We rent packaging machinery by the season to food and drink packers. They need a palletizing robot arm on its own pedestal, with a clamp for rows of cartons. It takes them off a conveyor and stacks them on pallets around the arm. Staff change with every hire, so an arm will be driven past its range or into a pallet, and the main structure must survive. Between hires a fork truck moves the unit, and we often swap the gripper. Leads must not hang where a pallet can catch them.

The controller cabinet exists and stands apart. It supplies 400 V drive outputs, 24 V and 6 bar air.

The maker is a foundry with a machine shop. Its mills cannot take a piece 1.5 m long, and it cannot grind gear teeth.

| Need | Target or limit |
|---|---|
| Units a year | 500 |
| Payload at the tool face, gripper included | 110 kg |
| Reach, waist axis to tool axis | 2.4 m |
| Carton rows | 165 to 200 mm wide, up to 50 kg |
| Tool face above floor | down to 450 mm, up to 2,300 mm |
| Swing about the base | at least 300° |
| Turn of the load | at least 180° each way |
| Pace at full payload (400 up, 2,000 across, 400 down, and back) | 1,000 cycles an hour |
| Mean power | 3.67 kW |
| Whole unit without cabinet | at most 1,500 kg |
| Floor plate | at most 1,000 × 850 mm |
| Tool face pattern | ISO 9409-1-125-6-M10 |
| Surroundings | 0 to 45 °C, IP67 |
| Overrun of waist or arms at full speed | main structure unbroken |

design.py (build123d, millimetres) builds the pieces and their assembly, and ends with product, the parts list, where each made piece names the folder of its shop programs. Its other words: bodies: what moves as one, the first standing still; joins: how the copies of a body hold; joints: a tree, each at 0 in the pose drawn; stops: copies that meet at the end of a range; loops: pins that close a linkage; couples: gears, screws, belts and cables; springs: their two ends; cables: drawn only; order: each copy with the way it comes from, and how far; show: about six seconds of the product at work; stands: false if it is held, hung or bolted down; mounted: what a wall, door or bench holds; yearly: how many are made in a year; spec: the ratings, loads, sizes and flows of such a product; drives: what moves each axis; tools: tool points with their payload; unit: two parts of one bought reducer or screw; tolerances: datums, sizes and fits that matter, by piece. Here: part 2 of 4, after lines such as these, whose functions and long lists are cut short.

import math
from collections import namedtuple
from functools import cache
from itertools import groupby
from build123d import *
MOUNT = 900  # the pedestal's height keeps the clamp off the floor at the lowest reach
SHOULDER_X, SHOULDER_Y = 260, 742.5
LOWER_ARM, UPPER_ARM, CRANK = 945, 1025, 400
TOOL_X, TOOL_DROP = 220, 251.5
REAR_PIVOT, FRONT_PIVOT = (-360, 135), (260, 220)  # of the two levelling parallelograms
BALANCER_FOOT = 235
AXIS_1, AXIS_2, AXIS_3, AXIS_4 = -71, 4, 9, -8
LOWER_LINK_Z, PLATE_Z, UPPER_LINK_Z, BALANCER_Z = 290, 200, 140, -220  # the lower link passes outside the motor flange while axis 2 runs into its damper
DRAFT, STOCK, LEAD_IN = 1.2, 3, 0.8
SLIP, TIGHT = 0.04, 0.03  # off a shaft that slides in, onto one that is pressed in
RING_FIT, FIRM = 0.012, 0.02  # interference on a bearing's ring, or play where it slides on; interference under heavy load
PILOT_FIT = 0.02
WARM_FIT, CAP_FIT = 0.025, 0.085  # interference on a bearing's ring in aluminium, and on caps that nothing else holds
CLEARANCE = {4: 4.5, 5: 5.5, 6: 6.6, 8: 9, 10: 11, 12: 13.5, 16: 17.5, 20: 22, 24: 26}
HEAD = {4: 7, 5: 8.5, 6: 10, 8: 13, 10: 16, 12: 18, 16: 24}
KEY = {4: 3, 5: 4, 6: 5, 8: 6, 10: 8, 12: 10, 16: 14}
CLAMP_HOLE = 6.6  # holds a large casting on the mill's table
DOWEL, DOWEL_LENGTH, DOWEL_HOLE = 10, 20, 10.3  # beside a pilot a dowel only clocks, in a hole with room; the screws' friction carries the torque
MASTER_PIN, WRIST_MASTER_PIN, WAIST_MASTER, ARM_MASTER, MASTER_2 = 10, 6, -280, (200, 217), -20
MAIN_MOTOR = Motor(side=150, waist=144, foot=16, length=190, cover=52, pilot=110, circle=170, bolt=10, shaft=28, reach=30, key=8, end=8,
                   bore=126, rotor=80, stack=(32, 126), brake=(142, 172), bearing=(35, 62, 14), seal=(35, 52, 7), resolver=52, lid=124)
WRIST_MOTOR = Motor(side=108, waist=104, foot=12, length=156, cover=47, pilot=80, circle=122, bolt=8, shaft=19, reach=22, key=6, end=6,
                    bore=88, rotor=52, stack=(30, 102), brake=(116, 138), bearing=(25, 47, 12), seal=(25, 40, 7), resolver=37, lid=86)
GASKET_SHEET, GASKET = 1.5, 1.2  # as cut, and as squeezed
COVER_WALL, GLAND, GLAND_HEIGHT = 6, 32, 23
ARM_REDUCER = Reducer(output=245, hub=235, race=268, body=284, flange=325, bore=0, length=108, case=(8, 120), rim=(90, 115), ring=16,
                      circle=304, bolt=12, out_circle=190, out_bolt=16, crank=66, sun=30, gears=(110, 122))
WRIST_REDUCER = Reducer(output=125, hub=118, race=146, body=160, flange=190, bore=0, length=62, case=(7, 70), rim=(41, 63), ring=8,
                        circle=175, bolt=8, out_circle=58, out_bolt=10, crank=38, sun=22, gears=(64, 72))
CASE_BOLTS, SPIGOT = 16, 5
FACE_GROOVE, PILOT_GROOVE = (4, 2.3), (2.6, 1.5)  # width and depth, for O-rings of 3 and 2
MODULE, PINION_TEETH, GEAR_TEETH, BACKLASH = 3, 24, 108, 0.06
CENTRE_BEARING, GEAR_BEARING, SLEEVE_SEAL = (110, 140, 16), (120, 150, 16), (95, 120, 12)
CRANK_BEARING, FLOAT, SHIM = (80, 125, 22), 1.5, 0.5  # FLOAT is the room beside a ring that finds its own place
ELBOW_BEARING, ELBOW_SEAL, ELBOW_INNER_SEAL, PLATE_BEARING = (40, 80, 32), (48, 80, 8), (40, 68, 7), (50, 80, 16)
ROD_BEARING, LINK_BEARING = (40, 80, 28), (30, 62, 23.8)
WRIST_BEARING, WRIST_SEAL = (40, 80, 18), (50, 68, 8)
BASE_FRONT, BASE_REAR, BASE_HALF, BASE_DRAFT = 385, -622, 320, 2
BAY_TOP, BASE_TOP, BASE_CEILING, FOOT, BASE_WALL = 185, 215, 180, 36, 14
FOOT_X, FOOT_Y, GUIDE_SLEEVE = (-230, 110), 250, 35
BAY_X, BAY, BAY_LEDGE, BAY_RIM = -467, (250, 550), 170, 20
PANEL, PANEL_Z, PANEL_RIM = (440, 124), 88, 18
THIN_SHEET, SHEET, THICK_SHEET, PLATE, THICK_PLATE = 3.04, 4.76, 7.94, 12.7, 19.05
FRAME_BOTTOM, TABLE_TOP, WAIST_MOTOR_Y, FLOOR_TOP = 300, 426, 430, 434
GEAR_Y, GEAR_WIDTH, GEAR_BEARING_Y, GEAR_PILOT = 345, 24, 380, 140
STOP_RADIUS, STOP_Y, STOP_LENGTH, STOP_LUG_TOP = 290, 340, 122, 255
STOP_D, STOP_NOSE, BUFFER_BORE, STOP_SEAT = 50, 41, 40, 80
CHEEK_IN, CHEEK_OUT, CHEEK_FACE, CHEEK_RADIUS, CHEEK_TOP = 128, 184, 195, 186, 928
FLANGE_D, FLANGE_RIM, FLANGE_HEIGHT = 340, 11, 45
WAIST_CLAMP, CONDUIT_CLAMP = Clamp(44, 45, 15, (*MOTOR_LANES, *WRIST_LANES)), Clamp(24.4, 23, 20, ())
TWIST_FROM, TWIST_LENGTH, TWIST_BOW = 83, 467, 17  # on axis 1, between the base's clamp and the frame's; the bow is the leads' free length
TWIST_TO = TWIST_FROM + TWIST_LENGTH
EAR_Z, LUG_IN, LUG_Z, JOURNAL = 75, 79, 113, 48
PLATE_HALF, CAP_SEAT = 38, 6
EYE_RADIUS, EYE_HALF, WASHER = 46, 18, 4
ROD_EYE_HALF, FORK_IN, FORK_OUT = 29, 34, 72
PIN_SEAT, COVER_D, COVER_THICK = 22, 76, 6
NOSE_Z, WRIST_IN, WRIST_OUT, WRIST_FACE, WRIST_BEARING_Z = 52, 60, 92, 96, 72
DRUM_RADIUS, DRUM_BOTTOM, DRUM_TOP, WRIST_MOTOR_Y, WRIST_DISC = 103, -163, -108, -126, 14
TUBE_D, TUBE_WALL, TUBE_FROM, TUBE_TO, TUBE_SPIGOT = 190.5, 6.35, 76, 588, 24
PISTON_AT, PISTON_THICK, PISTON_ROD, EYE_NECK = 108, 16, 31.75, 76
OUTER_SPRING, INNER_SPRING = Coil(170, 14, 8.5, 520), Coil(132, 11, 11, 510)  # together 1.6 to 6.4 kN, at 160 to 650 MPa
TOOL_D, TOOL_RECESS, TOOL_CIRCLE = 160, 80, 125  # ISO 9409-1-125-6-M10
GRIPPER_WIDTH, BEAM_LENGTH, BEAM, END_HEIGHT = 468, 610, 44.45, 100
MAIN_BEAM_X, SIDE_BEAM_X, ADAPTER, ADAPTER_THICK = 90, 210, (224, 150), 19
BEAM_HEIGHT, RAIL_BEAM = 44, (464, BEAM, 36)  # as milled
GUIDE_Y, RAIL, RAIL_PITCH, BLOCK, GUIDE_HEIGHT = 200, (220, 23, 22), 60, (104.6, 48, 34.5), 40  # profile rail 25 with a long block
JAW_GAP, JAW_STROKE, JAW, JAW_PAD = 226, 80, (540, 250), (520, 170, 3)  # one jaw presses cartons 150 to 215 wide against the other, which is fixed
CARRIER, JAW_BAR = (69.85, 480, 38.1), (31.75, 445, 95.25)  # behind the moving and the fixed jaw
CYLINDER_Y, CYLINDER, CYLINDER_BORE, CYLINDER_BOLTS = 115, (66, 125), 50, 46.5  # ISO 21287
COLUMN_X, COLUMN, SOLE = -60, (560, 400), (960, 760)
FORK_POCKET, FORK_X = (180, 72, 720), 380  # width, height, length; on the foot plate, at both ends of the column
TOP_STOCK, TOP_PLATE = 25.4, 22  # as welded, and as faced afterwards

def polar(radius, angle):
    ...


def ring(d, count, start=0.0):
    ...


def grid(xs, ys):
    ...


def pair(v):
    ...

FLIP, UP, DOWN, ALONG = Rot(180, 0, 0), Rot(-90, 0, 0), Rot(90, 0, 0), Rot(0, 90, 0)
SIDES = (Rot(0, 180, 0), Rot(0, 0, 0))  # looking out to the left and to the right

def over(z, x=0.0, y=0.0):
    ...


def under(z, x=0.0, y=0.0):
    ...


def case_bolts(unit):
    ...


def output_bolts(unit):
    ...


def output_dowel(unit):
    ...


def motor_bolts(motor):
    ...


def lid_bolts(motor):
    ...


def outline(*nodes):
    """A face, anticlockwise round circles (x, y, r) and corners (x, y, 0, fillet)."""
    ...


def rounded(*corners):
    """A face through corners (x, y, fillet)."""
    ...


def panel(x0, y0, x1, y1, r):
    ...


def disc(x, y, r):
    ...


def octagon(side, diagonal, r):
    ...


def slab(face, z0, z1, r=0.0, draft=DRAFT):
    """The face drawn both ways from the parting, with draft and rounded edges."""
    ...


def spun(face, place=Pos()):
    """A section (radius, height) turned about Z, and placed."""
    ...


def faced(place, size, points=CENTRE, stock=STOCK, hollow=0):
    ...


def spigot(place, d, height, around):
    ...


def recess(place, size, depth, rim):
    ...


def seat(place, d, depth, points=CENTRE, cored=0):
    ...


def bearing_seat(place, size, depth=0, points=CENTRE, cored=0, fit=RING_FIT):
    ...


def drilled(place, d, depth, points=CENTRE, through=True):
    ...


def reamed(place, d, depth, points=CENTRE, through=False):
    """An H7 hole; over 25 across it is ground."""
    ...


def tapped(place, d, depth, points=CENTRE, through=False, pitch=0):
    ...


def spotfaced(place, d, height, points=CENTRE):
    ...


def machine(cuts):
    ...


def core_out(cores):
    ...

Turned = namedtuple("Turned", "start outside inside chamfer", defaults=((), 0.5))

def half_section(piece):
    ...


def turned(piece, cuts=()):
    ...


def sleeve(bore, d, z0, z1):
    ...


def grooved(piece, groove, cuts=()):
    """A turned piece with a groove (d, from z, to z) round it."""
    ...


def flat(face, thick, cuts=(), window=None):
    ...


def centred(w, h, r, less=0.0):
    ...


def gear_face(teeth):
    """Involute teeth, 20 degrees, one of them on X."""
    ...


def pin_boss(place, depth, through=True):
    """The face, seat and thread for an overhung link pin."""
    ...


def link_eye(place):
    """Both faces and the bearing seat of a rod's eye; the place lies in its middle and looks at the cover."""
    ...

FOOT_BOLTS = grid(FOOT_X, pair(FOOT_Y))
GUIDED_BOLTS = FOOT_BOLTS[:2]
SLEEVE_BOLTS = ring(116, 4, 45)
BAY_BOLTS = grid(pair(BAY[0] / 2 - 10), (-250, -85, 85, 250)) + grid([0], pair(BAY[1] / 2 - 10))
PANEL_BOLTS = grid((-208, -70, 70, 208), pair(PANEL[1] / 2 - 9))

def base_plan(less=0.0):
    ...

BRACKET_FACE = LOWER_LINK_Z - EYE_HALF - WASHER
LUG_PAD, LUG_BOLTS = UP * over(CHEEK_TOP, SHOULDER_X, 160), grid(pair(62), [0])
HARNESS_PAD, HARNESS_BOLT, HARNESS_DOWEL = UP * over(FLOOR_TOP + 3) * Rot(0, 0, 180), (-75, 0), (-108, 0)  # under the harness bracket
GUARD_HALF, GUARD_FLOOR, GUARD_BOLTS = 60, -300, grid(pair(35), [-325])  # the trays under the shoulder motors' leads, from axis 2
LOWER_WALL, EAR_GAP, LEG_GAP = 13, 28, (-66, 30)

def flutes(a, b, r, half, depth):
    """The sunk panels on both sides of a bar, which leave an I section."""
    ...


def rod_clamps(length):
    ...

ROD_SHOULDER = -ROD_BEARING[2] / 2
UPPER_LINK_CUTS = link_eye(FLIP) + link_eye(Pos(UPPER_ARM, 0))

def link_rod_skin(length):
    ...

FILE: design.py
def make_upper_link_rod():
    with BuildPart() as rod:
        add(link_rod_skin(UPPER_ARM))
        machine(rod_clamps(UPPER_ARM) + UPPER_LINK_CUTS)
    return rod.part


PLATE_WEB, REAR_BOSS = 16, BRACKET_FACE - PLATE_Z
PLATE_CLAMPS = [drilled(over(PLATE_WEB), CLAMP_HOLE, 2 * PLATE_WEB + 1, [(-270, 128), (192, 184), (-10, 80)])]
PLATE_CUTS = [
    faced(over(PLATE_HALF + CAP_SEAT), 130, hollow=56), bearing_seat(over(PLATE_HALF + CAP_SEAT), PLATE_BEARING, 2 * PLATE_HALF + CAP_SEAT, cored=56, fit=WARM_FIT),
    faced(under(-PLATE_HALF - CAP_SEAT), 130, hollow=56), seat(under(-PLATE_HALF - CAP_SEAT), 72, CAP_SEAT + 1, cored=56),
    *pin_boss(over(REAR_BOSS, *REAR_PIVOT), 53, through=False), *pin_boss(under(-PLATE_HALF, *FRONT_PIVOT), PLATE_HALF + PLATE_WEB + 1),
]


@cache
def elbow_plate_skin():
    plan = outline((0, 0, 66), (157, 97, 0, 400), (*FRONT_PIVOT, EYE_RADIUS + 3), (-50, 212, 0, 900), (*REAR_PIVOT, EYE_RADIUS + 3), (-190, 42, 0, 400))
    window = rounded((-250, 124, 14), (-40, 92, 60), (48, 84, 30), (185, 177, 14))
    with BuildPart() as skin:
        add(slab(plan, -PLATE_WEB, PLATE_WEB, 6))
        for way in pair(1):
            extrude(window if way > 0 else -window, PLATE_WEB + 1, taper=-3, mode=Mode.SUBTRACT)
        for a, b in (((-250, 158), (155, 212)), ((-245, 88), (-85, 44)), ((71, 45), (182, 145))):
            core_out(flutes(a, b, 12, PLATE_WEB, 5))
        add(slab(disc(0, 0, 58), -PLATE_HALF - CAP_SEAT - STOCK, PLATE_HALF + CAP_SEAT + STOCK, 4))
        add(slab(disc(*REAR_PIVOT, EYE_RADIUS - 4), 0, REAR_BOSS + STOCK, 3))
        add(slab(disc(*FRONT_PIVOT, EYE_RADIUS - 4), -PLATE_HALF - STOCK, 0, 3))
        for at in (over(REAR_BOSS + STOCK, *REAR_PIVOT), under(-PLATE_HALF - STOCK, *FRONT_PIVOT)):
            add(at * slab(disc(0, 0, 12), -PIN_SEAT, 0, 4, 5), mode=Mode.SUBTRACT)
    return skin.part


def elbow_plate_cores():
    return [slab(disc(0, 0, 30), -70, 70)]


def make_elbow_plate():
    with BuildPart() as plate:
        add(elbow_plate_skin())
        core_out(elbow_plate_cores())
        machine(PLATE_CLAMPS + PLATE_CUTS)
    return plate.part


# ================================================================ wrist housing
AXIS_4_AT = Pos(TOOL_X, 0) * UP
LEVER_FACE = UPPER_LINK_Z - EYE_HALF - WASHER
DISC_BOLTS = ring(138, 4)
WRIST_PLUGS = [AXIS_4_AT * Rot(0, 0, a) * over(-148, DRUM_RADIUS) * ALONG for a in pair(22.5)]
HOSE_BRACKET_AT, HOSE_BOLTS = over(WRIST_OUT, 250, 120), grid([0], pair(18))
WRIST_EYE = over(WRIST_OUT, 120, -115) * Rot(0, 0, 180 - 45)  # this clamp, on the right cheek, ends the wrist's loop
WRIST_CLAMPS = [*[drilled(Pos(x, y) * side * over(WRIST_OUT), CLAMP_HOLE, WRIST_OUT - WRIST_IN + 1) for side in SIDES for x, y in ((78, -40), (150, -82))],
                drilled(over(WRIST_OUT, 215, 60), CLAMP_HOLE, WRIST_OUT - WRIST_IN + 1)]
WRIST_CUTS = [
    *[cut for side in SIDES for cut in (
        faced(side * over(WRIST_FACE), 116, stock=DRUM_RADIUS + 1 - WRIST_FACE, hollow=54), bearing_seat(side * over(WRIST_FACE), WRIST_BEARING, WRIST_FACE - WRIST_BEARING_Z, cored=54, fit=WARM_FIT),
        seat(side * over(WRIST_BEARING_Z), WRIST_SEAL[1], WRIST_BEARING_Z - WRIST_IN + 1, cored=54))],
    *pin_boss(over(LEVER_FACE, *FRONT_PIVOT), LEVER_FACE - WRIST_IN + 1),
    faced(AXIS_4_AT * under(DRUM_BOTTOM), 2 * DRUM_RADIUS + 4, stock=6, hollow=150),
    seat(AXIS_4_AT * under(DRUM_BOTTOM), WRIST_REDUCER.body + PILOT_FIT, WRIST_MOTOR_Y - DRUM_BOTTOM, cored=110),
    tapped(AXIS_4_AT * under(DRUM_BOTTOM), WRIST_REDUCER.bolt, 21, case_bolts(WRIST_REDUCER)),
]
WRIST_HOLES = [tapped(AXIS_4_AT * under(WRIST_MOTOR_Y), 6, 13, DISC_BOLTS), tapped(HOSE_BRACKET_AT, 8, 19, HOSE_BOLTS), tapped(WRIST_EYE, 8, 14),
               *[tapped(at, 10, 24, through=True, pitch=1) for at in WRIST_PLUGS], reamed(AXIS_4_AT * over(-148, DRUM_RADIUS) * ALONG, WRIST_MASTER_PIN, 6)]


@cache
def wrist_housing_skin():
    heel = [(0, 0, 60), (128, -156, 0, 30), (268, -156, 0, 12)]
    sunk = rounded((52, -46, 10), (134, -100, 20), (252, -100, 14), (271, 78, 12), (226, 78, 10), (226, 150, 10), (200, 150, 10), (142, 20, 70), (68, 22, 10))
    with BuildPart() as skin:
        add(slab(outline(*heel, (268, -96, 0, 12), (135, -40, 0, 120)), -WRIST_OUT, 0, 8))
        add(slab(outline(*heel, (296, 70, 0, 300), (*FRONT_PIVOT, EYE_RADIUS + 3), (122, 30, 0, 70)), 0, WRIST_OUT, 8))
        add(over(WRIST_OUT + 1) * slab(sunk, -8, 0, 3, 8), mode=Mode.SUBTRACT)
        add(slab(disc(0, 0, 55), *pair(DRUM_RADIUS + 1), 2))
        add(slab(disc(*FRONT_PIVOT, EYE_RADIUS - 2), 0, LEVER_FACE + 2, 2))
        add(spun(rounded((0, DRUM_BOTTOM - 6, 0), (DRUM_RADIUS, DRUM_BOTTOM - STOCK, 0), (DRUM_RADIUS, DRUM_TOP - 1, 10), (0, DRUM_TOP + 2, 0)), AXIS_4_AT))
    return skin.part


@cache
def wrist_housing_cores():
    gap = rounded((-90, -180, 14), (108, -180, 14), (108, DRUM_TOP + 4, 14), (345, DRUM_TOP + 4, 14), (345, 315, 14), (-90, 315, 14))
    return [slab(gap, -WRIST_IN, WRIST_IN, 4), slab(panel(TOOL_X - 58, -160, TOOL_X + 58, -70, 26), -57, 57, 22),
            spun(rounded((0, -203, 0), (76, -200, 0), (76, WRIST_MOTOR_Y - STOCK, 0), (0, WRIST_MOTOR_Y - STOCK, 0)), AXIS_4_AT), slab(disc(0, 0, 30), -125, 125)]


def make_wrist_housing():
    with BuildPart() as housing:
        add(wrist_housing_skin())
        core_out(wrist_housing_cores())
        machine(WRIST_CLAMPS + WRIST_CUTS + WRIST_HOLES)
    return housing.part


# ================================================================ motor flanges, covers and waist gears
FLANGE_PLUGS = grid([0], pair(96))
MOTOR_FLANGE = Turned(0, [(FLANGE_D, FLANGE_RIM), (280, 24), (280, 232, FLANGE_HEIGHT)],
                      [(ARM_REDUCER.body + PILOT_FIT, 6), (250, 13), (226, 150, 26), (MAIN_MOTOR.pilot + PILOT_FIT, FLANGE_HEIGHT)], LEAD_IN)
MOTOR_FLANGE_CUTS = [drilled(over(FLANGE_RIM), CLEARANCE[12], FLANGE_RIM, case_bolts(ARM_REDUCER)),
                     tapped(over(FLANGE_HEIGHT), MAIN_MOTOR.bolt, 28, motor_bolts(MAIN_MOTOR), through=True),
                     tapped(over(FLANGE_HEIGHT), 16, 31, FLANGE_PLUGS, through=True, pitch=1.5)]


def make_motor_flange():
    return turned(MOTOR_FLANGE, MOTOR_FLANGE_CUTS)


WRIST_FLANGE = Turned(-WRIST_DISC, [(WRIST_REDUCER.body, 0)], [(WRIST_MOTOR.pilot + PILOT_FIT, 0)])
WRIST_GROOVE = (156.9, -WRIST_DISC / 2 - 1.25, -WRIST_DISC / 2 + 1.25)
WRIST_FLANGE_CUTS = [drilled(over(0), CLEARANCE[6], WRIST_DISC, DISC_BOLTS), tapped(over(0), WRIST_MOTOR.bolt, WRIST_DISC, motor_bolts(WRIST_MOTOR), through=True)]


def make_wrist_motor_flange():
    return grooved(WRIST_FLANGE, WRIST_GROOVE, WRIST_FLANGE_CUTS)


def gland_place(motor):
    return over(GLAND_HEIGHT, 0, 1.5 - motor.side / 2) * DOWN


def cover_cuts(motor):
    return [faced(under(0), (motor.side + 4, motor.side + 4), stock=2), spotfaced(gland_place(motor), GLAND + 5, 4),
            spotfaced(over(motor.cover - 6), 10, 6, lid_bolts(motor)), drilled(over(motor.cover - 6), CLEARANCE[5], motor.cover - 6, lid_bolts(motor)),
            tapped(gland_place(motor), GLAND, 16, through=True, pitch=1.5)]


def cover_skin(motor):
    return over(-2) * slab(octagon(motor.side, motor.waist, 12), 0, motor.cover + 2, 5)


def cover_mouth(motor):
    return octagon(motor.side - 2 * COVER_WALL, motor.lid - 10, 8)


def cover_core(motor):
    return over(-2) * slab(cover_mouth(motor), -20, motor.cover - 3, 3)


def motor_cover(motor):
    with BuildPart() as cover:
        add(cover_skin(motor))
        core_out([cover_core(motor)])
        machine(cover_cuts(motor))
    return cover.part


def make_main_motor_cover():
    return motor_cover(MAIN_MOTOR)


def make_wrist_motor_cover():
    return motor_cover(WRIST_MOTOR)


def cover_gasket(motor):
    return flat(octagon(motor.side, motor.waist, 12), GASKET_SHEET, [drilled(over(GASKET_SHEET), CLEARANCE[5], GASKET_SHEET, lid_bolts(motor))], cover_mouth(motor))


def make_main_cover_gasket():
    return cover_gasket(MAIN_MOTOR)


def make_wrist_cover_gasket():
    return cover_gasket(WRIST_MOTOR)


SHAFT_SHOULDER = -3
GEAR_BOLTS = ring(168, 6)
WAIST_GEAR = Turned(-4, [(GEAR_PILOT - SLIP, 0), (MODULE * (GEAR_TEETH + 2), GEAR_WIDTH), (130, GEAR_BEARING_Y - GEAR_Y), (GEAR_BEARING[0] + RING_FIT, 50)], [(104, 50)])
WAIST_GEAR_CUTS = [drilled(over(GEAR_WIDTH), CLEARANCE[8], GEAR_WIDTH, GEAR_BOLTS), drilled(over(GEAR_WIDTH), 45, GEAR_WIDTH, ring(240, 6, 30))]
PINION_FROM, PINION_TO, PINION_FLOOR = GEAR_Y - 2 - WAIST_MOTOR_Y, GEAR_Y + GEAR_WIDTH + 2 - WAIST_MOTOR_Y, -36
WAIST_PINION = Turned(PINION_FROM, [(MODULE * (PINION_TEETH + 2), PINION_TO), (48, SHAFT_SHOULDER)], [(38, PINION_FLOOR), (MAIN_MOTOR.shaft, SHAFT_SHOULDER)])
PINION_WASHER = Turned(-5, [(37, 0)], [(CLEARANCE[8], 0)])


def key_top(motor):
    return motor.shaft / 2 + 0.4 * motor.key  # DIN 6885


def keyway(motor, z0):
    with Locations((0, 0, z0)):
        Box(key_top(motor), motor.key, -z0, align=(Align.MIN, Align.CENTER, Align.MIN), mode=Mode.SUBTRACT)


def make_waist_gear():
    with BuildPart() as gear:
        add(turned(WAIST_GEAR, WAIST_GEAR_CUTS))
        extrude(gear_face(GEAR_TEETH), 100, both=True, mode=Mode.INTERSECT)
    return gear.part


def make_waist_pinion():
    with BuildPart() as pinion:
        revolve(half_section(WAIST_PINION), Axis.Z)
        extrude(gear_face(PINION_TEETH), 100, both=True, mode=Mode.INTERSECT)
        keyway(MAIN_MOTOR, PINION_FLOOR)
    return pinion.part


def make_pinion_washer():
    return turned(PINION_WASHER)


SLEEVE_TOP, SLEEVE_GROOVE = 420, (91.2, 192, 196)
SLEEVE_PILOT = SLEEVE_SEAL[0] + 1 - SLIP
SLEEVE_FACE, SLEEVE_COLLAR = BASE_CEILING - 8, 90  # the collar locates the base's harness bracket
CABLE_SLEEVE = Turned(SLEEVE_FACE - 4, [(SLEEVE_COLLAR, SLEEVE_FACE), (130, BASE_CEILING), (SLEEVE_PILOT, BASE_TOP), (SLEEVE_PILOT, SLEEVE_SEAL[0], BASE_TOP + 2), (SLEEVE_SEAL[0], SLEEVE_TOP)],
                      [(82.55, SLEEVE_TOP)], 1)
CABLE_SLEEVE_CUTS = [drilled(under(SLEEVE_FACE), CLEARANCE[6], 8, SLEEVE_BOLTS)]


def make_cable_sleeve():
    return grooved(CABLE_SLEEVE, SLEEVE_GROOVE, CABLE_SLEEVE_CUTS)


STOP_COLLAR = -56
# The pin holds the drive's peak at 200 MPa. In a crash it bends at about 150 kN, which takes up the swing, and is then replaced.
STOP_PIN = Turned(-STOP_LENGTH, [(STOP_NOSE, STOP_COLLAR), (STOP_D, -12), (64, 0), (STOP_D - SLIP, STOP_SEAT - 1)])
STOP_PIN_CUTS = [tapped(over(STOP_SEAT - 1), 12, 25)]
GUIDE_BUSH = Turned(0.2 - TOP_PLATE, [(GUIDE_SLEEVE + TIGHT, -1), (GUIDE_SLEEVE + TIGHT, GUIDE_SLEEVE - 0.1, 0), (GUIDE_SLEEVE - 0.1, 9)], [(CLEARANCE[24], 9)])


def make_stop_pin():
    return turned(STOP_PIN, STOP_PIN_CUTS)


def make_guide_sleeve():
    return turned(GUIDE_BUSH)


WRIST_OUTPUT = DRUM_BOTTOM - WRIST_REDUCER.rim[1]
TOOL_THICK = WRIST_OUTPUT + TOOL_DROP
TOOL_BOLTS, TOOL_PIN, TOOL_HEADS = ring(TOOL_CIRCLE, 6, 30), [(TOOL_CIRCLE / 2, 0)], 16
TOOL_FLANGE = Turned(0, [(TOOL_D, TOOL_THICK + SPIGOT)], [(TOOL_RECESS, TOOL_HEADS), (24, TOOL_THICK), (WRIST_REDUCER.output + PILOT_FIT, TOOL_THICK + SPIGOT)], LEAD_IN)
TOOL_FLANGE_CUTS = [drilled(under(TOOL_HEADS), CLEARANCE[10], TOOL_THICK - TOOL_HEADS, output_bolts(WRIST_REDUCER)),
                    tapped(under(0), 10, 17, TOOL_BOLTS), reamed(under(0), DOWEL, 11, TOOL_PIN), drilled(over(TOOL_THICK) * Rot(0, 0, 120), DOWEL_HOLE, 11, output_dowel(WRIST_REDUCER), through=False),
                    reamed(over(20, TOOL_D / 2) * ALONG, WRIST_MASTER_PIN, 6)]


def make_tool_flange():
    return turned(TOOL_FLANGE, TOOL_FLANGE_CUTS)


# ================================================================ pivots
ELBOW_BEARING_Z = EAR_Z - ELBOW_SEAL[2] - ELBOW_BEARING[2]
PLATE_IN, PLATE_OUT, JOURNAL_THREAD = PLATE_Z - PLATE_HALF, PLATE_Z + PLATE_HALF, (60, LUG_Z + 1, LUG_Z + 14)
TUBE_SEAT, TUBE_COLLAR = (28, EAR_GAP + 4), (39.5, 6)  # diameter, and how far each reaches from the middle
ELBOW_JOURNAL = Turned(TUBE_COLLAR[1], [(ELBOW_BEARING[0] + FIRM, EAR_Z - ELBOW_SEAL[2]), (JOURNAL + TIGHT, LUG_Z + 1), (JOURNAL_THREAD[0], JOURNAL_THREAD[2]),
                                             (55, PLATE_IN), (PLATE_BEARING[0] - RING_FIT, PLATE_OUT - 1)], [TUBE_SEAT, (CLEARANCE[16], PLATE_OUT - 1)], 1)
# This tube is pressed into both journals and joins them to one shaft. The tie rod, at 120 N m, draws them against its collar,
# which is faced to the measured gap for 0.05 of preload on the tapered bearings.
TUBE_END = TUBE_SEAT[1] - 2
ELBOW_TUBE = Turned(-TUBE_END, [(TUBE_SEAT[0] + FIRM, -TUBE_COLLAR[1]), TUBE_COLLAR, (TUBE_SEAT[0] + FIRM, TUBE_END)], [(CLEARANCE[16], TUBE_END)])
ELBOW_SPACER = Turned(PLATE_IN + PLATE_BEARING[2], [(58, PLATE_OUT - PLATE_BEARING[2])], [(PLATE_BEARING[0] + 0.2, PLATE_OUT - PLATE_BEARING[2])])
TIE_ROD, TIE_NUT_Z = 536, PLATE_OUT + 14
ELBOW_WASHER = Turned(PLATE_OUT, [(58, TIE_NUT_Z)], [(16.5, TIE_NUT_Z)])
ELBOW_CAP = Turned(PLATE_OUT + 0.5, [(PLATE_BEARING[1] - WARM_FIT + CAP_FIT, PLATE_OUT + CAP_SEAT), (94, 266), (94, 84, 274)], [(70, 256), (36, 270), (0, 274)])
NUT_SHROUD = Turned(LUG_Z + 4, [(96, PLATE_IN - CAP_SEAT - 2)], [(86, LUG_Z + 24), (55 - CAP_FIT, PLATE_IN - CAP_SEAT - 2)])


def make_elbow_journal():
    return turned(ELBOW_JOURNAL)


def make_elbow_distance_tube():
    return turned(ELBOW_TUBE)


def make_elbow_spacer():
    return turned(ELBOW_SPACER)


def make_elbow_washer():
    return turned(ELBOW_WASHER)


def make_elbow_cap():
    return turned(ELBOW_CAP)


def make_nut_shroud():
    return turned(NUT_SHROUD)


LINK_BEARING_Z, LINK_COVER_Z, COVER_HUB = 2 * WASHER + 2, 2 * (EYE_HALF + WASHER), 10.2
LINK_PIN = Turned(1 - PIN_SEAT, [(LINK_BEARING[0] - 0.02, 0), (38, LINK_BEARING_Z), (LINK_BEARING[0] - RING_FIT, LINK_BEARING_Z + 23)], [(CLEARANCE[12], LINK_BEARING_Z + 23)])
LINK_WASHER = Turned(0.15, [(COVER_D, WASHER - 0.15)], [(38.4, WASHER - 0.15)], 0.3)
ROD_WASHER = Turned(0.2 - ROD_SHOULDER, [(50, ROD_EYE_HALF + 0.2), (96, FORK_IN - 0.8)], [(ROD_BEARING[0] + 0.4, FORK_IN - 0.8)], 0.3)  # its hub keeps the bearing in the middle
ROD_COVER_Z = FORK_OUT + 0.4  # the cover seats on the pin, so that its screw doesn't bend the fork
ROD_PIN = Turned(-FORK_OUT - COVER_THICK, [(COVER_D, -FORK_OUT), (ROD_BEARING[0] + RING_FIT, ROD_COVER_Z - COVER_HUB)], (), 1)
ROD_PIN_CUTS = [tapped(over(ROD_PIN.outside[-1][1]), 12, 26)]
WRIST_SHAFT_END = WRIST_BEARING_Z + WRIST_BEARING[2] - 1
WRIST_SHAFT = Turned(-WRIST_SHAFT_END, [(WRIST_BEARING[0] + RING_FIT, WRIST_SHAFT_END)], (), 1)
WRIST_SHAFT_CUTS = [tapped(side * over(WRIST_SHAFT_END), 12, 29) for side in SIDES]
WRIST_SHIM_Z = WRIST_BEARING_Z - SHIM  # the shims are chosen so that the inner rings stand as far apart as the outer ones, within 0.05
WRIST_SPACER = Turned(NOSE_Z, [(WRIST_SEAL[0], WRIST_SHIM_Z)], [(WRIST_BEARING[0] + 0.15, WRIST_SHIM_Z)])


def screwed_cover(hub, hub_length, d):
    """A cover whose hub clamps a bearing's inner ring or seats on a pin, countersunk for ISO 10642 M12."""
    return Turned(-hub_length, [(hub, 0), (d, COVER_THICK)], [(CLEARANCE[12], COVER_THICK - 6.7), (CLEARANCE[12], 26.9, COVER_THICK)], LEAD_IN)


PIVOT_COVER, WRIST_COVER = screwed_cover(38, COVER_HUB, COVER_D), screwed_cover(50, 7, 98)


def make_link_pin():
    return turned(LINK_PIN)


def make_link_thrust_washer():
    return turned(LINK_WASHER)


def make_rod_thrust_washer():
    return turned(ROD_WASHER)


def make_rod_pin():
    return turned(ROD_PIN, ROD_PIN_CUTS)


def make_pivot_cover():
    return turned(PIVOT_COVER)


def make_wrist_shaft():
    return turned(WRIST_SHAFT, WRIST_SHAFT_CUTS)


def make_wrist_spacer():
    return turned(WRIST_SPACER)


def make_wrist_cover():
    return turned(WRIST_COVER)


# ================================================================ balancer (Z from the elbow toward the foot; head and eye lie along X)
TUBE_BORE = TUBE_D - 2 * TUBE_WALL
IN_TUBE, IN_SPRING, SPRING_SEAT = TUBE_BORE - 1, INNER_SPRING.outer - 2 * INNER_SPRING.wire - 2, 10
IN_OUTER_SPRING, SPRING_STEP = OUTER_SPRING.outer - 2 * OUTER_SPRING.wire - 2, 4  # this step centres the outer spring and carries the inner one
SPRING_FROM, SPRING_TO, CAP_END = PISTON_AT + PISTON_THICK, TUBE_TO - TUBE_SPIGOT, 628
FOOT_TO_ELBOW = Vector(polar(LOWER_ARM, 90 - AXIS_2)) - Vector(0, BALANCER_FOOT)
ROD_END = FOOT_TO_ELBOW.length - EYE_NECK
ROD_LENGTH = round(ROD_END - SPRING_FROM, 2)


def tube_screws(z, d):
    return [Rot(0, 0, 30 + 60 * k) * over(z, d / 2) * ALONG for k in range(6)]


TUBE_SCREW_Z = (TUBE_FROM + TUBE_SPIGOT / 2 + 1, TUBE_TO - TUBE_SPIGOT / 2 - 1)
TUBE_CUTS = [drilled(at, 8.4, TUBE_WALL + 1) for z in TUBE_SCREW_Z for at in tube_screws(z, TUBE_D)]
HEAD_HALF = PLATE_OUT + CAP_SEAT + BALANCER_Z
HEAD_END = ALONG * over(TUBE_FROM + TUBE_SPIGOT)
HEAD_CUTS = [faced(HEAD_END, TUBE_D + 4, hollow=130), spigot(HEAD_END, IN_TUBE, TUBE_SPIGOT, TUBE_D + 4),
             faced(under(-HEAD_HALF), 104, hollow=56), bearing_seat(under(-HEAD_HALF), PLATE_BEARING, CAP_SEAT + 2 * PLATE_BEARING[2], cored=56, fit=FIRM),
             seat(under(CAP_SEAT + 2 * PLATE_BEARING[2] - HEAD_HALF), 72, 11, cored=56), faced(over(HEAD_HALF), 104, hollow=56)]
JACK_HOLES = [(-30, -52), (30, 52)]  # two screws push the piston from here while the balancer is fitted or taken off; vent plugs close them
HEAD_HOLES = [*[tapped(ALONG * at, 8, 20, through=True) for at in tube_screws(TUBE_SCREW_Z[0], TUBE_BORE)], tapped(ALONG * over(TUBE_FROM + 3), 10, 20, JACK_HOLES, through=True)]
BALANCER_CAP = Turned(SPRING_TO - SPRING_SEAT, [(IN_SPRING, SPRING_TO - SPRING_STEP), (IN_OUTER_SPRING, SPRING_TO), (IN_TUBE, TUBE_TO), (TUBE_D, TUBE_TO + 8), (112, 96, CAP_END)], [(38.1, CAP_END - 8), (34, CAP_END)], 1)
BALANCER_CAP_CUTS = [tapped(at, 8, 17) for at in tube_screws(TUBE_SCREW_Z[1], TUBE_BORE)]
PISTON = Turned(PISTON_AT, [(IN_TUBE - 1, SPRING_FROM), (IN_OUTER_SPRING, SPRING_FROM + SPRING_STEP), (IN_SPRING, SPRING_FROM + SPRING_SEAT)], [(CLEARANCE[16], SPRING_FROM), (32, SPRING_FROM + SPRING_SEAT)])
PISTON_GROOVE = (IN_TUBE - 3, PISTON_AT + 5, PISTON_AT + 11)
PISTON_ROD_CUTS = [tapped(under(0), 16, 28), tapped(over(ROD_LENGTH), 16, 28)]
EYE_END = Rot(0, -90, 0) * over(EYE_NECK)
EYE_CUTS = [*link_eye(FLIP), faced(EYE_END, 70, stock=STOCK + 1), tapped(EYE_END, 16, 28)]
LUG_FOOT, LUG_HEIGHT, LUG_FACE = CHEEK_TOP - SHOULDER_Y - BALANCER_FOOT, 26, -BALANCER_Z - EYE_HALF - WASHER - 160

LUG_CUTS = [faced(UP * under(LUG_FOOT), (170, 60), stock=STOCK + 1), drilled(UP * under(LUG_FOOT), CLEARANCE[16], LUG_HEIGHT, LUG_BOLTS),
            *pin_boss(under(-LUG_FACE), LUG_FACE + 19), spotfaced(UP * over(LUG_FOOT + LUG_HEIGHT), 28, 12, LUG_BOLTS)]


def make_balancer_tube():
    return turned(Turned(TUBE_FROM, [(TUBE_D, TUBE_TO)], [(TUBE_BORE, TUBE_TO)], 0), TUBE_CUTS)


@cache
def balancer_head_skin():
    end = TUBE_FROM + TUBE_SPIGOT + STOCK
    with BuildPart() as skin:
        add(slab(outline((0, 0, 54), (70, -80, 0, 6), (70, 80, 0, 6)), 4 - HEAD_HALF, HEAD_HALF - 4, 4))
        add(slab(disc(0, 0, 49), -HEAD_HALF - STOCK, HEAD_HALF + STOCK, 2))
        add(spun(rounded((0, 54, 0), (TUBE_D / 2, 65, 6), (TUBE_D / 2, end, 0), (0, end, 0)), ALONG))
    return skin.part


def balancer_head_cores():
    return [slab(disc(0, 0, 30), -50, 50), spun(rounded((0, 70, 0), (70, TUBE_FROM + 2, 8), (70, 140, 0), (0, 142, 0)), ALONG)]


def make_balancer_head():
    with BuildPart() as head:
        add(balancer_head_skin())
        core_out(balancer_head_cores())
        machine(HEAD_CUTS + HEAD_HOLES)
    return head.part


def make_balancer_cap():
    return turned(BALANCER_CAP, BALANCER_CAP_CUTS)


def make_balancer_piston():
    return grooved(PISTON, PISTON_GROOVE)


def make_balancer_rod():
    return turned(Turned(0, [(PISTON_ROD, ROD_LENGTH)], (), 0), PISTON_ROD_CUTS)


@cache
def balancer_eye_skin():
    with BuildPart() as skin:
        add(slab(outline((0, 0, EYE_RADIUS - 4), (-EYE_NECK - STOCK, 21, 0, 6), (-EYE_NECK - STOCK, -21, 0, 6)), -17, 17, 4))
        add(slab(disc(0, 0, EYE_RADIUS), -EYE_HALF - STOCK, EYE_HALF + STOCK, 3))
    return skin.part


def make_balancer_eye():
    with BuildPart() as eye:
        add(balancer_eye_skin())
        machine(EYE_CUTS)
    return eye.part


@cache
def balancer_lug_skin():
    sole, top = LUG_FOOT - STOCK, LUG_FOOT + LUG_HEIGHT + 2
    with BuildPart() as skin:
        add(slab(outline((-82, sole, 0, 5), (82, sole, 0, 5), (82, top, 0, 8), (44, top, 0, 6), (0, 0, 43), (-44, top, 0, 6), (-82, top, 0, 8)), -18, 18, 3))
        add(slab(disc(0, 0, 39), -LUG_FACE - STOCK, 0, 2))
    return skin.part


def make_balancer_lug():
    # screwed onto the cheek, so that the frame fits the mill
    with BuildPart() as lug:
        add(balancer_lug_skin())
        machine(LUG_CUTS)
    return lug.part


def coil(spring, step=0):
    return sleeve(spring.outer - 2 * spring.wire, spring.outer, 0, SPRING_TO - SPRING_FROM - 2 * step)


def make_outer_balancer_spring():
    return coil(OUTER_SPRING)


def make_inner_balancer_spring():
    return coil(INNER_SPRING, SPRING_STEP)


# ================================================================ connection bay
BOARD, BOARD_Z, BATTERY_Z = 1.6, -54, -58
BOX_FLANGE, BOX_FLOOR, BOX_BOTTOM, BOX_WALL = 7, -66, -72, 8  # the base is open to the waist's sleeve, so the boards have a sealed box
BOX_MOUTH, BOX_SEAL = (188, 488), (214, 514)
FOAM_SHEET, FOAM = 3, 2  # closed-cell EPDM, as cut and as squeezed, which takes 2 kN and bows the cover by 0.1
MEASURING_BOARD, MEASURING_AT = (100, 150), (-36, -120)
BRAKE_BOARD, BRAKE_AT = (80, 120), (-40, 130)
BATTERY_AT, BATTERY_BOLTS = (55, -8), grid([0], pair(48))
BUTTONS = grid([60], (190, 150, 110, 70))
BOX_GLANDS = grid([62], (-215, -172, -129, -86)) + grid([-66], (-217, 40))  # four resolvers, link, brakes
# plugs on the boards, in the boards' own coordinates
RESOLVER_PLUGS, LINK_PLUG, BATTERY_PLUG = grid([41], (-49, -22, 5, 32)), (-41, -48), (41, 56)
BUTTON_PLUGS, BRAKE_PLUG = grid([32], (36, 12, -12, -36)), (-29, 0)
POWER_SOCKET_X, POWER_WINDOW, POWER_BOLTS = -105, (113, 36), grid(pair(65), pair(16))  # housing size 24 B
ROUND_SOCKETS, AIR_INLET = grid((40, 100), [0]), [(155, 0)]


def board_holes(size, at=(0, 0)):
    return [(at[0] + x, at[1] + y) for x, y in grid(pair(size[0] / 2 - 6), pair(size[1] / 2 - 6))]


def shifted(points, at):
    return [(x + at[0], y + at[1]) for x, y in points]


BOARD_POSTS = board_holes(MEASURING_BOARD, MEASURING_AT) + board_holes(BRAKE_BOARD, BRAKE_AT)
BOX_CUTS = [faced(over(0), BAY, stock=2), recess(over(-FOAM), BOX_SEAL, FOAM, 16),
            spotfaced(over(BOARD_Z), 12, 2, BOARD_POSTS), faced(over(BOX_FLOOR), GLAND + 8, BOX_GLANDS, stock=2)]
BOX_HOLES = [drilled(over(0), CLEARANCE[6], BOX_FLANGE, BAY_BOLTS), tapped(over(BOARD_Z), 4, 8.5, BOARD_POSTS), tapped(over(BATTERY_Z, *BATTERY_AT), 4, 8.5, BATTERY_BOLTS),
             tapped(over(BOX_FLOOR), GLAND, BOX_FLOOR - BOX_BOTTOM, BOX_GLANDS, through=True, pitch=1.5)]
BAY_COVER_THREADS = [tapped(over(THIN_SHEET), 16, THIN_SHEET, BUTTONS, through=True, pitch=1)]
PANEL_THREADS = [tapped(over(SHEET), 4, SHEET, shifted(POWER_BOLTS, (POWER_SOCKET_X, 0)), through=True),
                 tapped(over(SHEET), 25, SHEET, ROUND_SOCKETS, through=True, pitch=1.5), tapped(over(SHEET), 16, SHEET, AIR_INLET, through=True, pitch=1.5)]


def make_bay_cover():
    return flat(centred(*BAY, 12, 1), THIN_SHEET, [drilled(over(THIN_SHEET), CLEARANCE[6], THIN_SHEET, BAY_BOLTS), *BAY_COVER_THREADS])


def make_bay_gasket():
    return flat(centred(*BOX_SEAL, 12, 0.2), FOAM_SHEET, window=centred(*BOX_MOUTH, 10))


@cache
def board_box_skin():
    with BuildPart() as skin:
        add(over(2) * slab(centred(*BAY, 12, 1.5), -BOX_FLANGE - 2, 0))
        add(over(2) * slab(centred(*BOX_MOUTH, 15, -BOX_WALL), BOX_BOTTOM - 2, 0, 9))
        fillet(skin.faces().filter_by_position(Axis.Z, -BOX_FLANGE - 0.01, 0.01 - BOX_FLANGE)[0].inner_wires()[0].edges(), 2)
    return skin.part


def board_box_core():
    with BuildPart() as core:
        add(over(2) * slab(centred(*BOX_MOUTH, 10), BOX_FLOOR, 25, 4))
        for points, top in ((BOARD_POSTS, BOARD_Z + 2), (shifted(BATTERY_BOLTS, BATTERY_AT), BATTERY_Z)):
            post = spun(rounded((0, BOX_FLOOR, 0), (9, BOX_FLOOR + 1.5, 0), (4.7, BOX_FLOOR + 3, 2), (4.5, top, 0), (0, top, 0)))
            with Locations(*points):
                add(post, mode=Mode.SUBTRACT)
    return core.part


def make_board_box():
    with BuildPart() as box:
        add(board_box_skin())
        core_out([board_box_core()])
        machine(BOX_CUTS + BOX_HOLES)
    return box.part


def make_connector_plate():
    return flat(centred(*PANEL, 8), SHEET, [drilled(over(SHEET), 7, SHEET, PANEL_BOLTS), *PANEL_THREADS], Pos(POWER_SOCKET_X, 0) * centred(*POWER_WINDOW, 3))


def bare_board(size):
    return flat(centred(*size, 0), BOARD, [drilled(over(BOARD), 4.3, BOARD, board_holes(size))])


def make_measurement_board():
    return bare_board(MEASURING_BOARD)


def make_brake_release_board():
    return bare_board(BRAKE_BOARD)


Angle = namedtuple("Angle", "heel toe rise width thick radius")
HOSE_BRACKET, HOSE_HEIGHT = Angle(-16, 52, 64, 60, THIN_SHEET, 3), 40
HOSE_FITTING_AT = over(HOSE_HEIGHT, HOSE_BRACKET.toe) * ALONG
HOSE_THREAD = [tapped(HOSE_FITTING_AT, 28, THIN_SHEET, through=True, pitch=1)]


def bent_angle(size, cuts):
    """A sheet that lies on Z = 0 from heel to toe, where it turns up."""
    heel, toe, rise, width, t, r = size
    side = rounded((heel, 0, 0), (toe, 0, r + t), (toe, rise, 0), (toe - t, rise, 0), (toe - t, t, r), (heel, t, 0))
    with BuildPart() as sheet:
        extrude(Plane.XZ * side, width / 2, both=True)
        machine(cuts)
    return sheet.part


def make_hose_bracket():
    return bent_angle(HOSE_BRACKET, [drilled(over(THIN_SHEET), CLEARANCE[8], THIN_SHEET, HOSE_BOLTS), *HOSE_THREAD])


# ================================================================ harness brackets, which hold a clamp on axis 1 at each end of the twist (Z on the axis, X to the rear)
FRAME_REACH = TWIST_TO + WAIST_CLAMP.width / 2 - HARNESS_PAD.position.Y
BASE_REACH = SLEEVE_FACE - TWIST_FROM + WAIST_CLAMP.width / 2
FRAME_BRACKET, BASE_BRACKET = (Angle(heel, -WAIST_CLAMP.height, reach + 14, 40, SHEET, 5) for heel, reach in ((-122, FRAME_REACH), (-80, BASE_REACH)))
BRACKET_EAR, COLLAR_PLAY = 12, 0.3  # the ear reaches so far to each side of its screw
SLEEVE_PAIR = SLEEVE_BOLTS[1:3]  # the sleeve's rear screws; the base's bracket, turned half round, hangs on the front pair


def stud_hole(size, reach):
    return drilled(over(reach, size.toe) * ALONG, CLEARANCE[8], size.thick)


def base_bracket_foot():
    """Two ears reach past the leg to the screws, and more than half round the sleeve's collar."""
    (_, y), (heel, toe, _, width, t, r) = SLEEVE_PAIR[0], BASE_BRACKET
    bend, relief, tip = toe - t - r, toe - 15, 20
    half = [(heel, y + BRACKET_EAR, 6), (tip, y + BRACKET_EAR, 3), (tip, y - BRACKET_EAR, 3), (relief, y - BRACKET_EAR, 4), (relief, width / 2, 4), (bend, width / 2, 0)]
    return (rounded(*[(u, -v, corner) for u, v, corner in half], *half[::-1]) - disc(0, 0, (SLEEVE_COLLAR + COLLAR_PLAY) / 2)).face()


def make_frame_harness_bracket():
    return bent_angle(FRAME_BRACKET, [drilled(over(SHEET), CLEARANCE[8], SHEET, [HARNESS_BOLT]), drilled(over(SHEET), DOWEL_HOLE, SHEET, [HARNESS_DOWEL]),
                                      stud_hole(FRAME_BRACKET, FRAME_REACH)])


def make_base_harness_bracket():
    with BuildPart() as bracket:
        add(bent_angle(BASE_BRACKET, [stud_hole(BASE_BRACKET, BASE_REACH)]))
        extrude(base_bracket_foot(), SHEET)
        machine([drilled(over(SHEET), CLEARANCE[6], SHEET, SLEEVE_PAIR)])
    return bracket.part


def make_lead_guard():
    """A tray from the cheek's face to the end of the motor's cover; X and Y from axis 2, Z outward."""
    t, low = THIN_SHEET, GUARD_FLOOR - THIN_SHEET
    side = rounded((low, 0, 0), (-200, 0, 0), (-200, 91, 0), (-85, 91, 0), (-85, 324, 0), (low, 324, 0))
    with BuildPart() as guard:
        extrude(Plane.YZ * side, GUARD_HALF, both=True)
        extrude(Plane.YZ * panel(GUARD_FLOOR, -1, 0, 324 - t, 0), GUARD_HALF - t, both=True, mode=Mode.SUBTRACT)
        extrude(panel(-GUARD_HALF, GUARD_FLOOR - 45, GUARD_HALF, GUARD_FLOOR, 0), t)
        machine([drilled(over(t), CLEARANCE[8], t, GUARD_BOLTS)])
    return guard.part


# ================================================================ carton clamp
BEAM_Z, RAIL_BEAM_Z = -ADAPTER_THICK - BEAM_HEIGHT / 2, -ADAPTER_THICK - BEAM_HEIGHT - RAIL_BEAM[2] / 2
RAIL_X, RAIL_Z = (RAIL_BEAM[0] - RAIL[0]) / 2, RAIL_BEAM_Z - RAIL_BEAM[2] / 2
JAW_FACE = JAW_GAP / 2 + JAW_PAD[2]
CARRIER_X, CARRIER_Z = JAW_FACE + PLATE + CARRIER[0] / 2, RAIL_Z - GUIDE_HEIGHT - CARRIER[2] / 2
JAW_BAR_X, JAW_BAR_Z = -JAW_FACE - PLATE - JAW_BAR[0] / 2, RAIL_Z - JAW_BAR[2] / 2
JAW_TOP = CYLINDER[0] / 2 + 4  # over the cylinders' axes
BEAMS_X, BEAM_BOLTS_Y, BEAM_DOWEL_Y, VALVE_BOLTS_Y, CONDUIT_X = (*pair(MAIN_BEAM_X), *pair(SIDE_BEAM_X)), pair(61), 30, (115, 165), 100
BEAM_DOWELS = [(way * MAIN_BEAM_X, way * BEAM_DOWEL_Y) for way in (1, -1)]
END_BOLTS = [(x + shift, shift) for x in BEAMS_X for shift in pair(11)]
CROSSING, JAW_BAR_BOLTS = pair(13), pair(11)  # two screws, about the middle of a rail beam
RAIL_HOLES, RAIL_HEADS = grid([RAIL_PITCH * (k - 1.5) for k in range(4)], [0]), 13
BLOCK_BOLTS, BLOCK_HEADS, JAW_BOLTS = grid(pair(25), pair(17.5)), 10 - CARRIER[2] / 2, grid([0], (*pair(45), *pair(165)))
CYLINDER_AXES, CYLINDER_HOLES = grid([0], pair(CYLINDER_Y)), grid(pair(CYLINDER_BOLTS / 2), pair(CYLINDER_BOLTS / 2))
CYLINDER_MOUNTS = [hole for at in CYLINDER_AXES for hole in shifted(CYLINDER_HOLES, at)]


def at_rails(points):
    return [(x, y + rail) for rail in pair(GUIDE_Y) for x, y in points]


ADAPTER_CUTS = [spigot(over(SPIGOT), TOOL_RECESS - 2 * SLIP, SPIGOT, 276), drilled(over(0), CLEARANCE[10], ADAPTER_THICK, TOOL_BOLTS + grid(pair(MAIN_BEAM_X), BEAM_BOLTS_Y)),
                drilled(over(0), DOWEL_HOLE, 11, TOOL_PIN, through=False), reamed(over(0), DOWEL, ADAPTER_THICK, BEAM_DOWELS, through=True), tapped(over(0, CONDUIT_X), 8, ADAPTER_THICK, through=True)]
BEAM_CUTS = [faced(under(-BEAM_HEIGHT / 2), (BEAM, BEAM_LENGTH), stock=1), drilled(under(-BEAM_HEIGHT / 2), CLEARANCE[8], BEAM_HEIGHT, at_rails(grid([0], CROSSING)))]
BEAM_HOLES = [*[tapped(way * over(BEAM_LENGTH / 2), 8, 20, grid(pair(11), pair(11))) for way in (UP, DOWN)], tapped(over(BEAM_HEIGHT / 2), 6, 14, grid([0], VALVE_BOLTS_Y))]
MAIN_BEAM_HOLES = [*BEAM_HOLES, tapped(over(BEAM_HEIGHT / 2), 10, 19, grid([0], BEAM_BOLTS_Y)), reamed(over(BEAM_HEIGHT / 2, 0, BEAM_DOWEL_Y), DOWEL, 10)]
RAIL_BEAM_TOP, RAIL_SEAT = over(RAIL_BEAM[2] / 2), under(-RAIL_BEAM[2] / 2)
RAIL_BEAM_CUTS = [faced(RAIL_BEAM_TOP, RAIL_BEAM[:2], stock=1.5), tapped(RAIL_BEAM_TOP, 8, 18, grid(BEAMS_X, CROSSING)), faced(RAIL_SEAT, RAIL_BEAM[:2], stock=1.5),
                  tapped(RAIL_SEAT * Pos(RAIL_X, 0), 6, 14, RAIL_HOLES), drilled(RAIL_SEAT, CLEARANCE[10], RAIL_BEAM[2], grid([JAW_BAR_X], JAW_BAR_BOLTS))]
CARRIER_FACE, JAW_BAR_FACE = ALONG * under(-CARRIER[0] / 2), over(CARRIER_Z - JAW_BAR_Z, JAW_BAR[0] / 2) * ALONG
CARRIER_CUTS = [spotfaced(under(BLOCK_HEADS), 11, 10, at_rails(BLOCK_BOLTS)), drilled(under(BLOCK_HEADS), CLEARANCE[6], CARRIER[2] / 2 - BLOCK_HEADS, at_rails(BLOCK_BOLTS))]
CARRIER_HOLES = [drilled(CARRIER_FACE, CLEARANCE[10], CARRIER[0], CYLINDER_AXES), tapped(CARRIER_FACE, 10, 20, JAW_BOLTS)]
JAW_BAR_HOLES = [drilled(JAW_BAR_FACE, CLEARANCE[8], JAW_BAR[0], CYLINDER_MOUNTS), tapped(JAW_BAR_FACE, 10, 20, JAW_BOLTS),
                 tapped(over(JAW_BAR[2] / 2), 10, 22, at_rails(grid([0], JAW_BAR_BOLTS)))]


def make_gripper_plate():
    with BuildPart() as plate:
        extrude(over(-ADAPTER_THICK) * centred(*ADAPTER, 0), ADAPTER_THICK + SPIGOT)
        machine(ADAPTER_CUTS)
    return plate.part


def bar(size, cuts, lift=0.0):
    with BuildPart() as body:
        with Locations((0, 0, lift)):
            Box(*size)
        machine(cuts)
    return body.part


def make_gripper_main_beam():
    return bar((BEAM, BEAM_LENGTH, BEAM_HEIGHT), BEAM_CUTS + MAIN_BEAM_HOLES)


def make_gripper_side_beam():
    return bar((BEAM, BEAM_LENGTH, BEAM_HEIGHT), BEAM_CUTS + BEAM_HOLES)


def make_rail_beam():
    return bar(RAIL_BEAM, RAIL_BEAM_CUTS)


def make_gripper_end_plate():
    top = BEAM_HEIGHT / 2 + 4
    return flat(panel(-GRIPPER_WIDTH / 2, top - END_HEIGHT, GRIPPER_WIDTH / 2, top, 6), PLATE, [drilled(over(PLATE), CLEARANCE[8], PLATE, END_BOLTS)])


def make_jaw_carrier():
    return bar(CARRIER, CARRIER_CUTS + CARRIER_HOLES)


def make_fixed_jaw_bar():
    return bar(JAW_BAR, JAW_BAR_HOLES)


def make_jaw_plate():
    holes = [drilled(over(PLATE), CLEARANCE[10], PLATE, JAW_BOLTS + CYLINDER_AXES), drilled(over(PLATE), CLEARANCE[8], PLATE, CYLINDER_MOUNTS)]
    shoulder, neck = 2 - CARRIER[2] / 2, GUIDE_Y - BLOCK[1] / 2 - 6  # the upper corners are cut away for the guide blocks
    half = [(JAW[1] - JAW_TOP, JAW[0] / 2), (shoulder, JAW[0] / 2), (shoulder, neck), (-JAW_TOP, neck - 20)]
    return flat(rounded(*[(x, y, 8) for x, y in half + [(x, -y) for x, y in half[::-1]]]), PLATE, holes)


def make_jaw_pad():
    return flat(centred(JAW_PAD[1], JAW_PAD[0], 8), JAW_PAD[2])


# ================================================================ pedestal
COLUMN_HEIGHT, COLUMN_RADIUS, GUSSET = MOUNT - THICK_PLATE - TOP_PLATE, 12, 150
TOP_MARGIN = 4
TOP_PLATE_CUTS = [faced(over(TOP_PLATE, (BASE_FRONT + BASE_REAR) / 2), (BASE_FRONT - BASE_REAR + 3 * TOP_MARGIN, 2 * BASE_HALF + 3 * TOP_MARGIN), stock=TOP_STOCK - TOP_PLATE),
                  seat(over(TOP_PLATE), GUIDE_SLEEVE, TOP_PLATE + 0.5, GUIDED_BOLTS), seat(over(TOP_PLATE), CLEARANCE[24], TOP_PLATE + 0.5, FOOT_BOLTS[2:])]
TIE_DOWNS = grid((-580, -420, 290), pair(150))  # the plate's overhangs are screwed to props while it is faced
TOP_PLATE_CLAMPS = [drilled(over(TOP_STOCK), CLAMP_HOLE, TOP_STOCK, TIE_DOWNS), drilled(over(TOP_STOCK), 12, 10, TIE_DOWNS, through=False)]
ANCHORS = grid((-170, 0, 170), pair(330))  # between the fork pockets


def top_plate_blank():
    return flat(base_plan(-TOP_MARGIN), TOP_STOCK)


def make_pedestal_top_plate():
    with BuildPart() as plate:
        add(top_plate_blank())
        machine(TOP_PLATE_CLAMPS + TOP_PLATE_CUTS)
    return plate.part


def make_pedestal_foot_plate():
    return flat(centred(*SOLE, 30), THICK_PLATE, [drilled(over(THICK_PLATE), CLEARANCE[24], THICK_PLATE, ANCHORS)], centred(*COLUMN, 30, 40))


def make_pedestal_column_half():
    (w, d), t, r = (v / 2 for v in COLUMN), THICK_SHEET, COLUMN_RADIUS
    return flat(rounded((w, 0, 0), (w, d, r + t), (-w, d, r + t), (-w, 0, 0), (t - w, 0, 0), (t - w, d - t, r), (w - t, d - t, r), (w - t, 0, 0)), COLUMN_HEIGHT)


def make_pedestal_gusset():
    return flat(rounded((0, 0, 0), (GUSSET, 0, 0), (GUSSET, 20, 0), (105, COLUMN_HEIGHT, 0), (0, COLUMN_HEIGHT, 0)), THICK_SHEET)


def make_pedestal_fork_pocket():
    w, h, t, r = FORK_POCKET[0] / 2, FORK_POCKET[1], THICK_SHEET, COLUMN_RADIUS
    return flat(rounded((w, 0, 0), (w, h, r + t), (-w, h, r + t), (-w, 0, 0), (t - w, 0, 0), (t - w, h - t, r), (w - t, h - t, r), (w - t, 0, 0)), FORK_POCKET[2])


# ================================================================ bought parts
def headed(d, length, head, socket=True):
    """A screw from its head's half section, which stands on the shank."""
    top = max(z for _, z in head)
    with BuildPart() as body:
        with BuildSketch(Plane.XZ):
            Polygon((0, -length), (d / 2 - 0.5, -length), (d / 2, 0.5 - length), *head, (0, top), align=None)
        revolve(axis=Axis.Z)
        if socket:
            with BuildSketch(Plane.XY.offset(top)):
                RegularPolygon(socket / 2, 6, major_radius=False)
            extrude(amount=-0.4 * d, mode=Mode.SUBTRACT)
    return body.part


@cache
def cap_screw(d, length):
    return headed(d, length, [(d / 2, 0), (HEAD[d] / 2, 0), (HEAD[d] / 2, 0.9 * d), (0.44 * HEAD[d], d)], KEY[d])


@cache
def sunk_screw(d, length):
    return headed(d, length, [(d / 2, -0.62 * d), (1.12 * d, 0)], 8)


@cache
def button_screw(d, length):
    return headed(d, length, [(d / 2, 0), (7, 0), (7, 1), (5.5, 3.2), (3.5, 4.4)], 5)


@cache
def oil_plug(d):
    return headed(d, 0.75 * d, [(d / 2, 0), (d / 2 + 2.5, 0), (d / 2 + 2.5, 4)], d / 2)


@cache
def hexagon(flats, height, bore=0, shank=None):
    with BuildPart() as body:
        with BuildSketch():
            RegularPolygon(flats / 2, 6, major_radius=False)
            if bore:
                Circle(bore / 2, mode=Mode.SUBTRACT)
        extrude(amount=height)
        if shank:
            Cylinder(shank[0] / 2, shank[1], align=(Align.CENTER, Align.CENTER, Align.MAX))
    return body.part


def raceway(size, balls, play=0.0):
    """Where a bearing's rings meet."""
    d, width = 0.6 * size[0] + 0.4 * size[1] + play, size[2]
    return [(d, (width - balls) / 2 - play), (d + balls, (width + balls) / 2 + play), (d, width)] if balls else [(d, width)]


@cache
def inner_ring(size, balls=0):
    return turned(Turned(0, raceway(size, balls), [(size[0], size[2])]))


@cache
def outer_ring(size, balls=0):
    return turned(Turned(0, [(size[1], size[2])], raceway(size, balls, SLIP)))


@cache
def lip_seal(size):
    bore, d, width = size
    return turned(Turned(0, [(d, width)], [(bore + 2, bore, width / 4), (bore, width / 2), (d - 5, width)], 0))


@cache
def o_ring(bore, cord=3):
    return Solid.make_torus((bore + cord) / 2, cord / 2)


def face_groove(bore):
    width, depth = FACE_GROOVE
    add(sleeve(bore + 3 - width, bore + 3 + width, 0, depth), mode=Mode.SUBTRACT)


def face_ring(bore):
    return over(FACE_GROOVE[1] / 2) * o_ring(bore)


def pilot_ring(unit):
    return o_ring(unit.body - 2 * PILOT_GROOVE[1], 2)


def pilot_groove_at(unit):
    return over(unit.rim[1] + PILOT_GROOVE[0])


@cache
def make_dowel():
    return turned(Turned(0, [(DOWEL, DOWEL_LENGTH)], (), 1))


def make_ring_nut():
    with BuildPart() as nut:
        add(turned(Turned(0, [(80, 11)], [(JOURNAL_THREAD[0], 11)], 0)))
        with PolarLocations(40, 4):
            Box(6, 7, 40, mode=Mode.SUBTRACT)
    return nut.part


def motor_threads(motor):
    return [tapped(over(motor.length), 5, 12, lid_bolts(motor), through=True), tapped(over(motor.length), 4, 9, resolver_bolts(motor), through=True)]


def resolver_bolts(motor):
    return grid(pair(motor.bearing[1] / 2 + 6), [0])


def shaft_thread(motor):
    return [tapped(under(-motor.reach), motor.end, 18, through=True)]


def motor_bearings(motor):
    return 6, motor.length - 16


@cache
def motor_housing(motor):
    _, seat_d, width = motor.bearing
    front, rear = motor_bearings(motor)
    room = Turned(-SPIGOT, [(motor.seal[1], front), (seat_d, front + width), (motor.bore, rear), (seat_d, rear + width), (motor.resolver - 8, motor.length)], (), 0)
    with BuildPart() as housing:
        extrude(octagon(motor.side, motor.waist, 12), motor.length)
        extrude(octagon(motor.side, motor.circle + 2.4 * motor.bolt, 4), motor.foot)
        extrude(disc(0, 0, motor.pilot / 2), -SPIGOT)
        revolve(half_section(room), Axis.Z, mode=Mode.SUBTRACT)
        face_groove(motor.pilot + 8)
        machine([drilled(over(motor.foot), CLEARANCE[motor.bolt], motor.foot, motor_bolts(motor)), *motor_threads(motor)])
    return housing.part


@cache
def motor_stator(motor):
    z0, z1 = motor.stack
    return turned(Turned(z0 - 11, [(motor.bore - 10, z0), (motor.bore, z1), (motor.bore - 10, z1 + 11)], [(motor.rotor + 8, z0), (motor.rotor + 1.6, z1), (motor.rotor + 8, z1 + 11)], 2))


@cache
def motor_key(motor):
    return Solid.make_box(0.85 * motor.key, motor.key, motor.reach - 8, Plane((motor.shaft / 2 - motor.key / 2, -motor.key / 2, 2 - motor.reach)))


@cache
def motor_rotor(motor):
    shaft, lining = motor.bearing[0], motor.brake[0] + 5
    steps = [(motor.shaft, SHAFT_SHOULDER), (shaft, motor_bearings(motor)[0] + motor.bearing[2]), (shaft + 6, motor.stack[0]), (motor.rotor, motor.stack[1]), (shaft + 6, lining),
             (motor.bore - 26, lining + 4), (shaft + 6, motor.length - 16), (shaft, motor.length - 2), (14, motor.length + 3), (motor.resolver / 2, motor.length + 16)]
    with BuildPart() as rotor:
        revolve(half_section(Turned(-motor.reach, steps)), Axis.Z)
        add(motor_key(motor), mode=Mode.SUBTRACT)
        machine(shaft_thread(motor))
    return rotor.part


@cache
def motor_bearing(motor):
    return turned(Turned(0, [(motor.bearing[1], motor.bearing[2])], [(motor.bearing[0] + SLIP, motor.bearing[2])]))
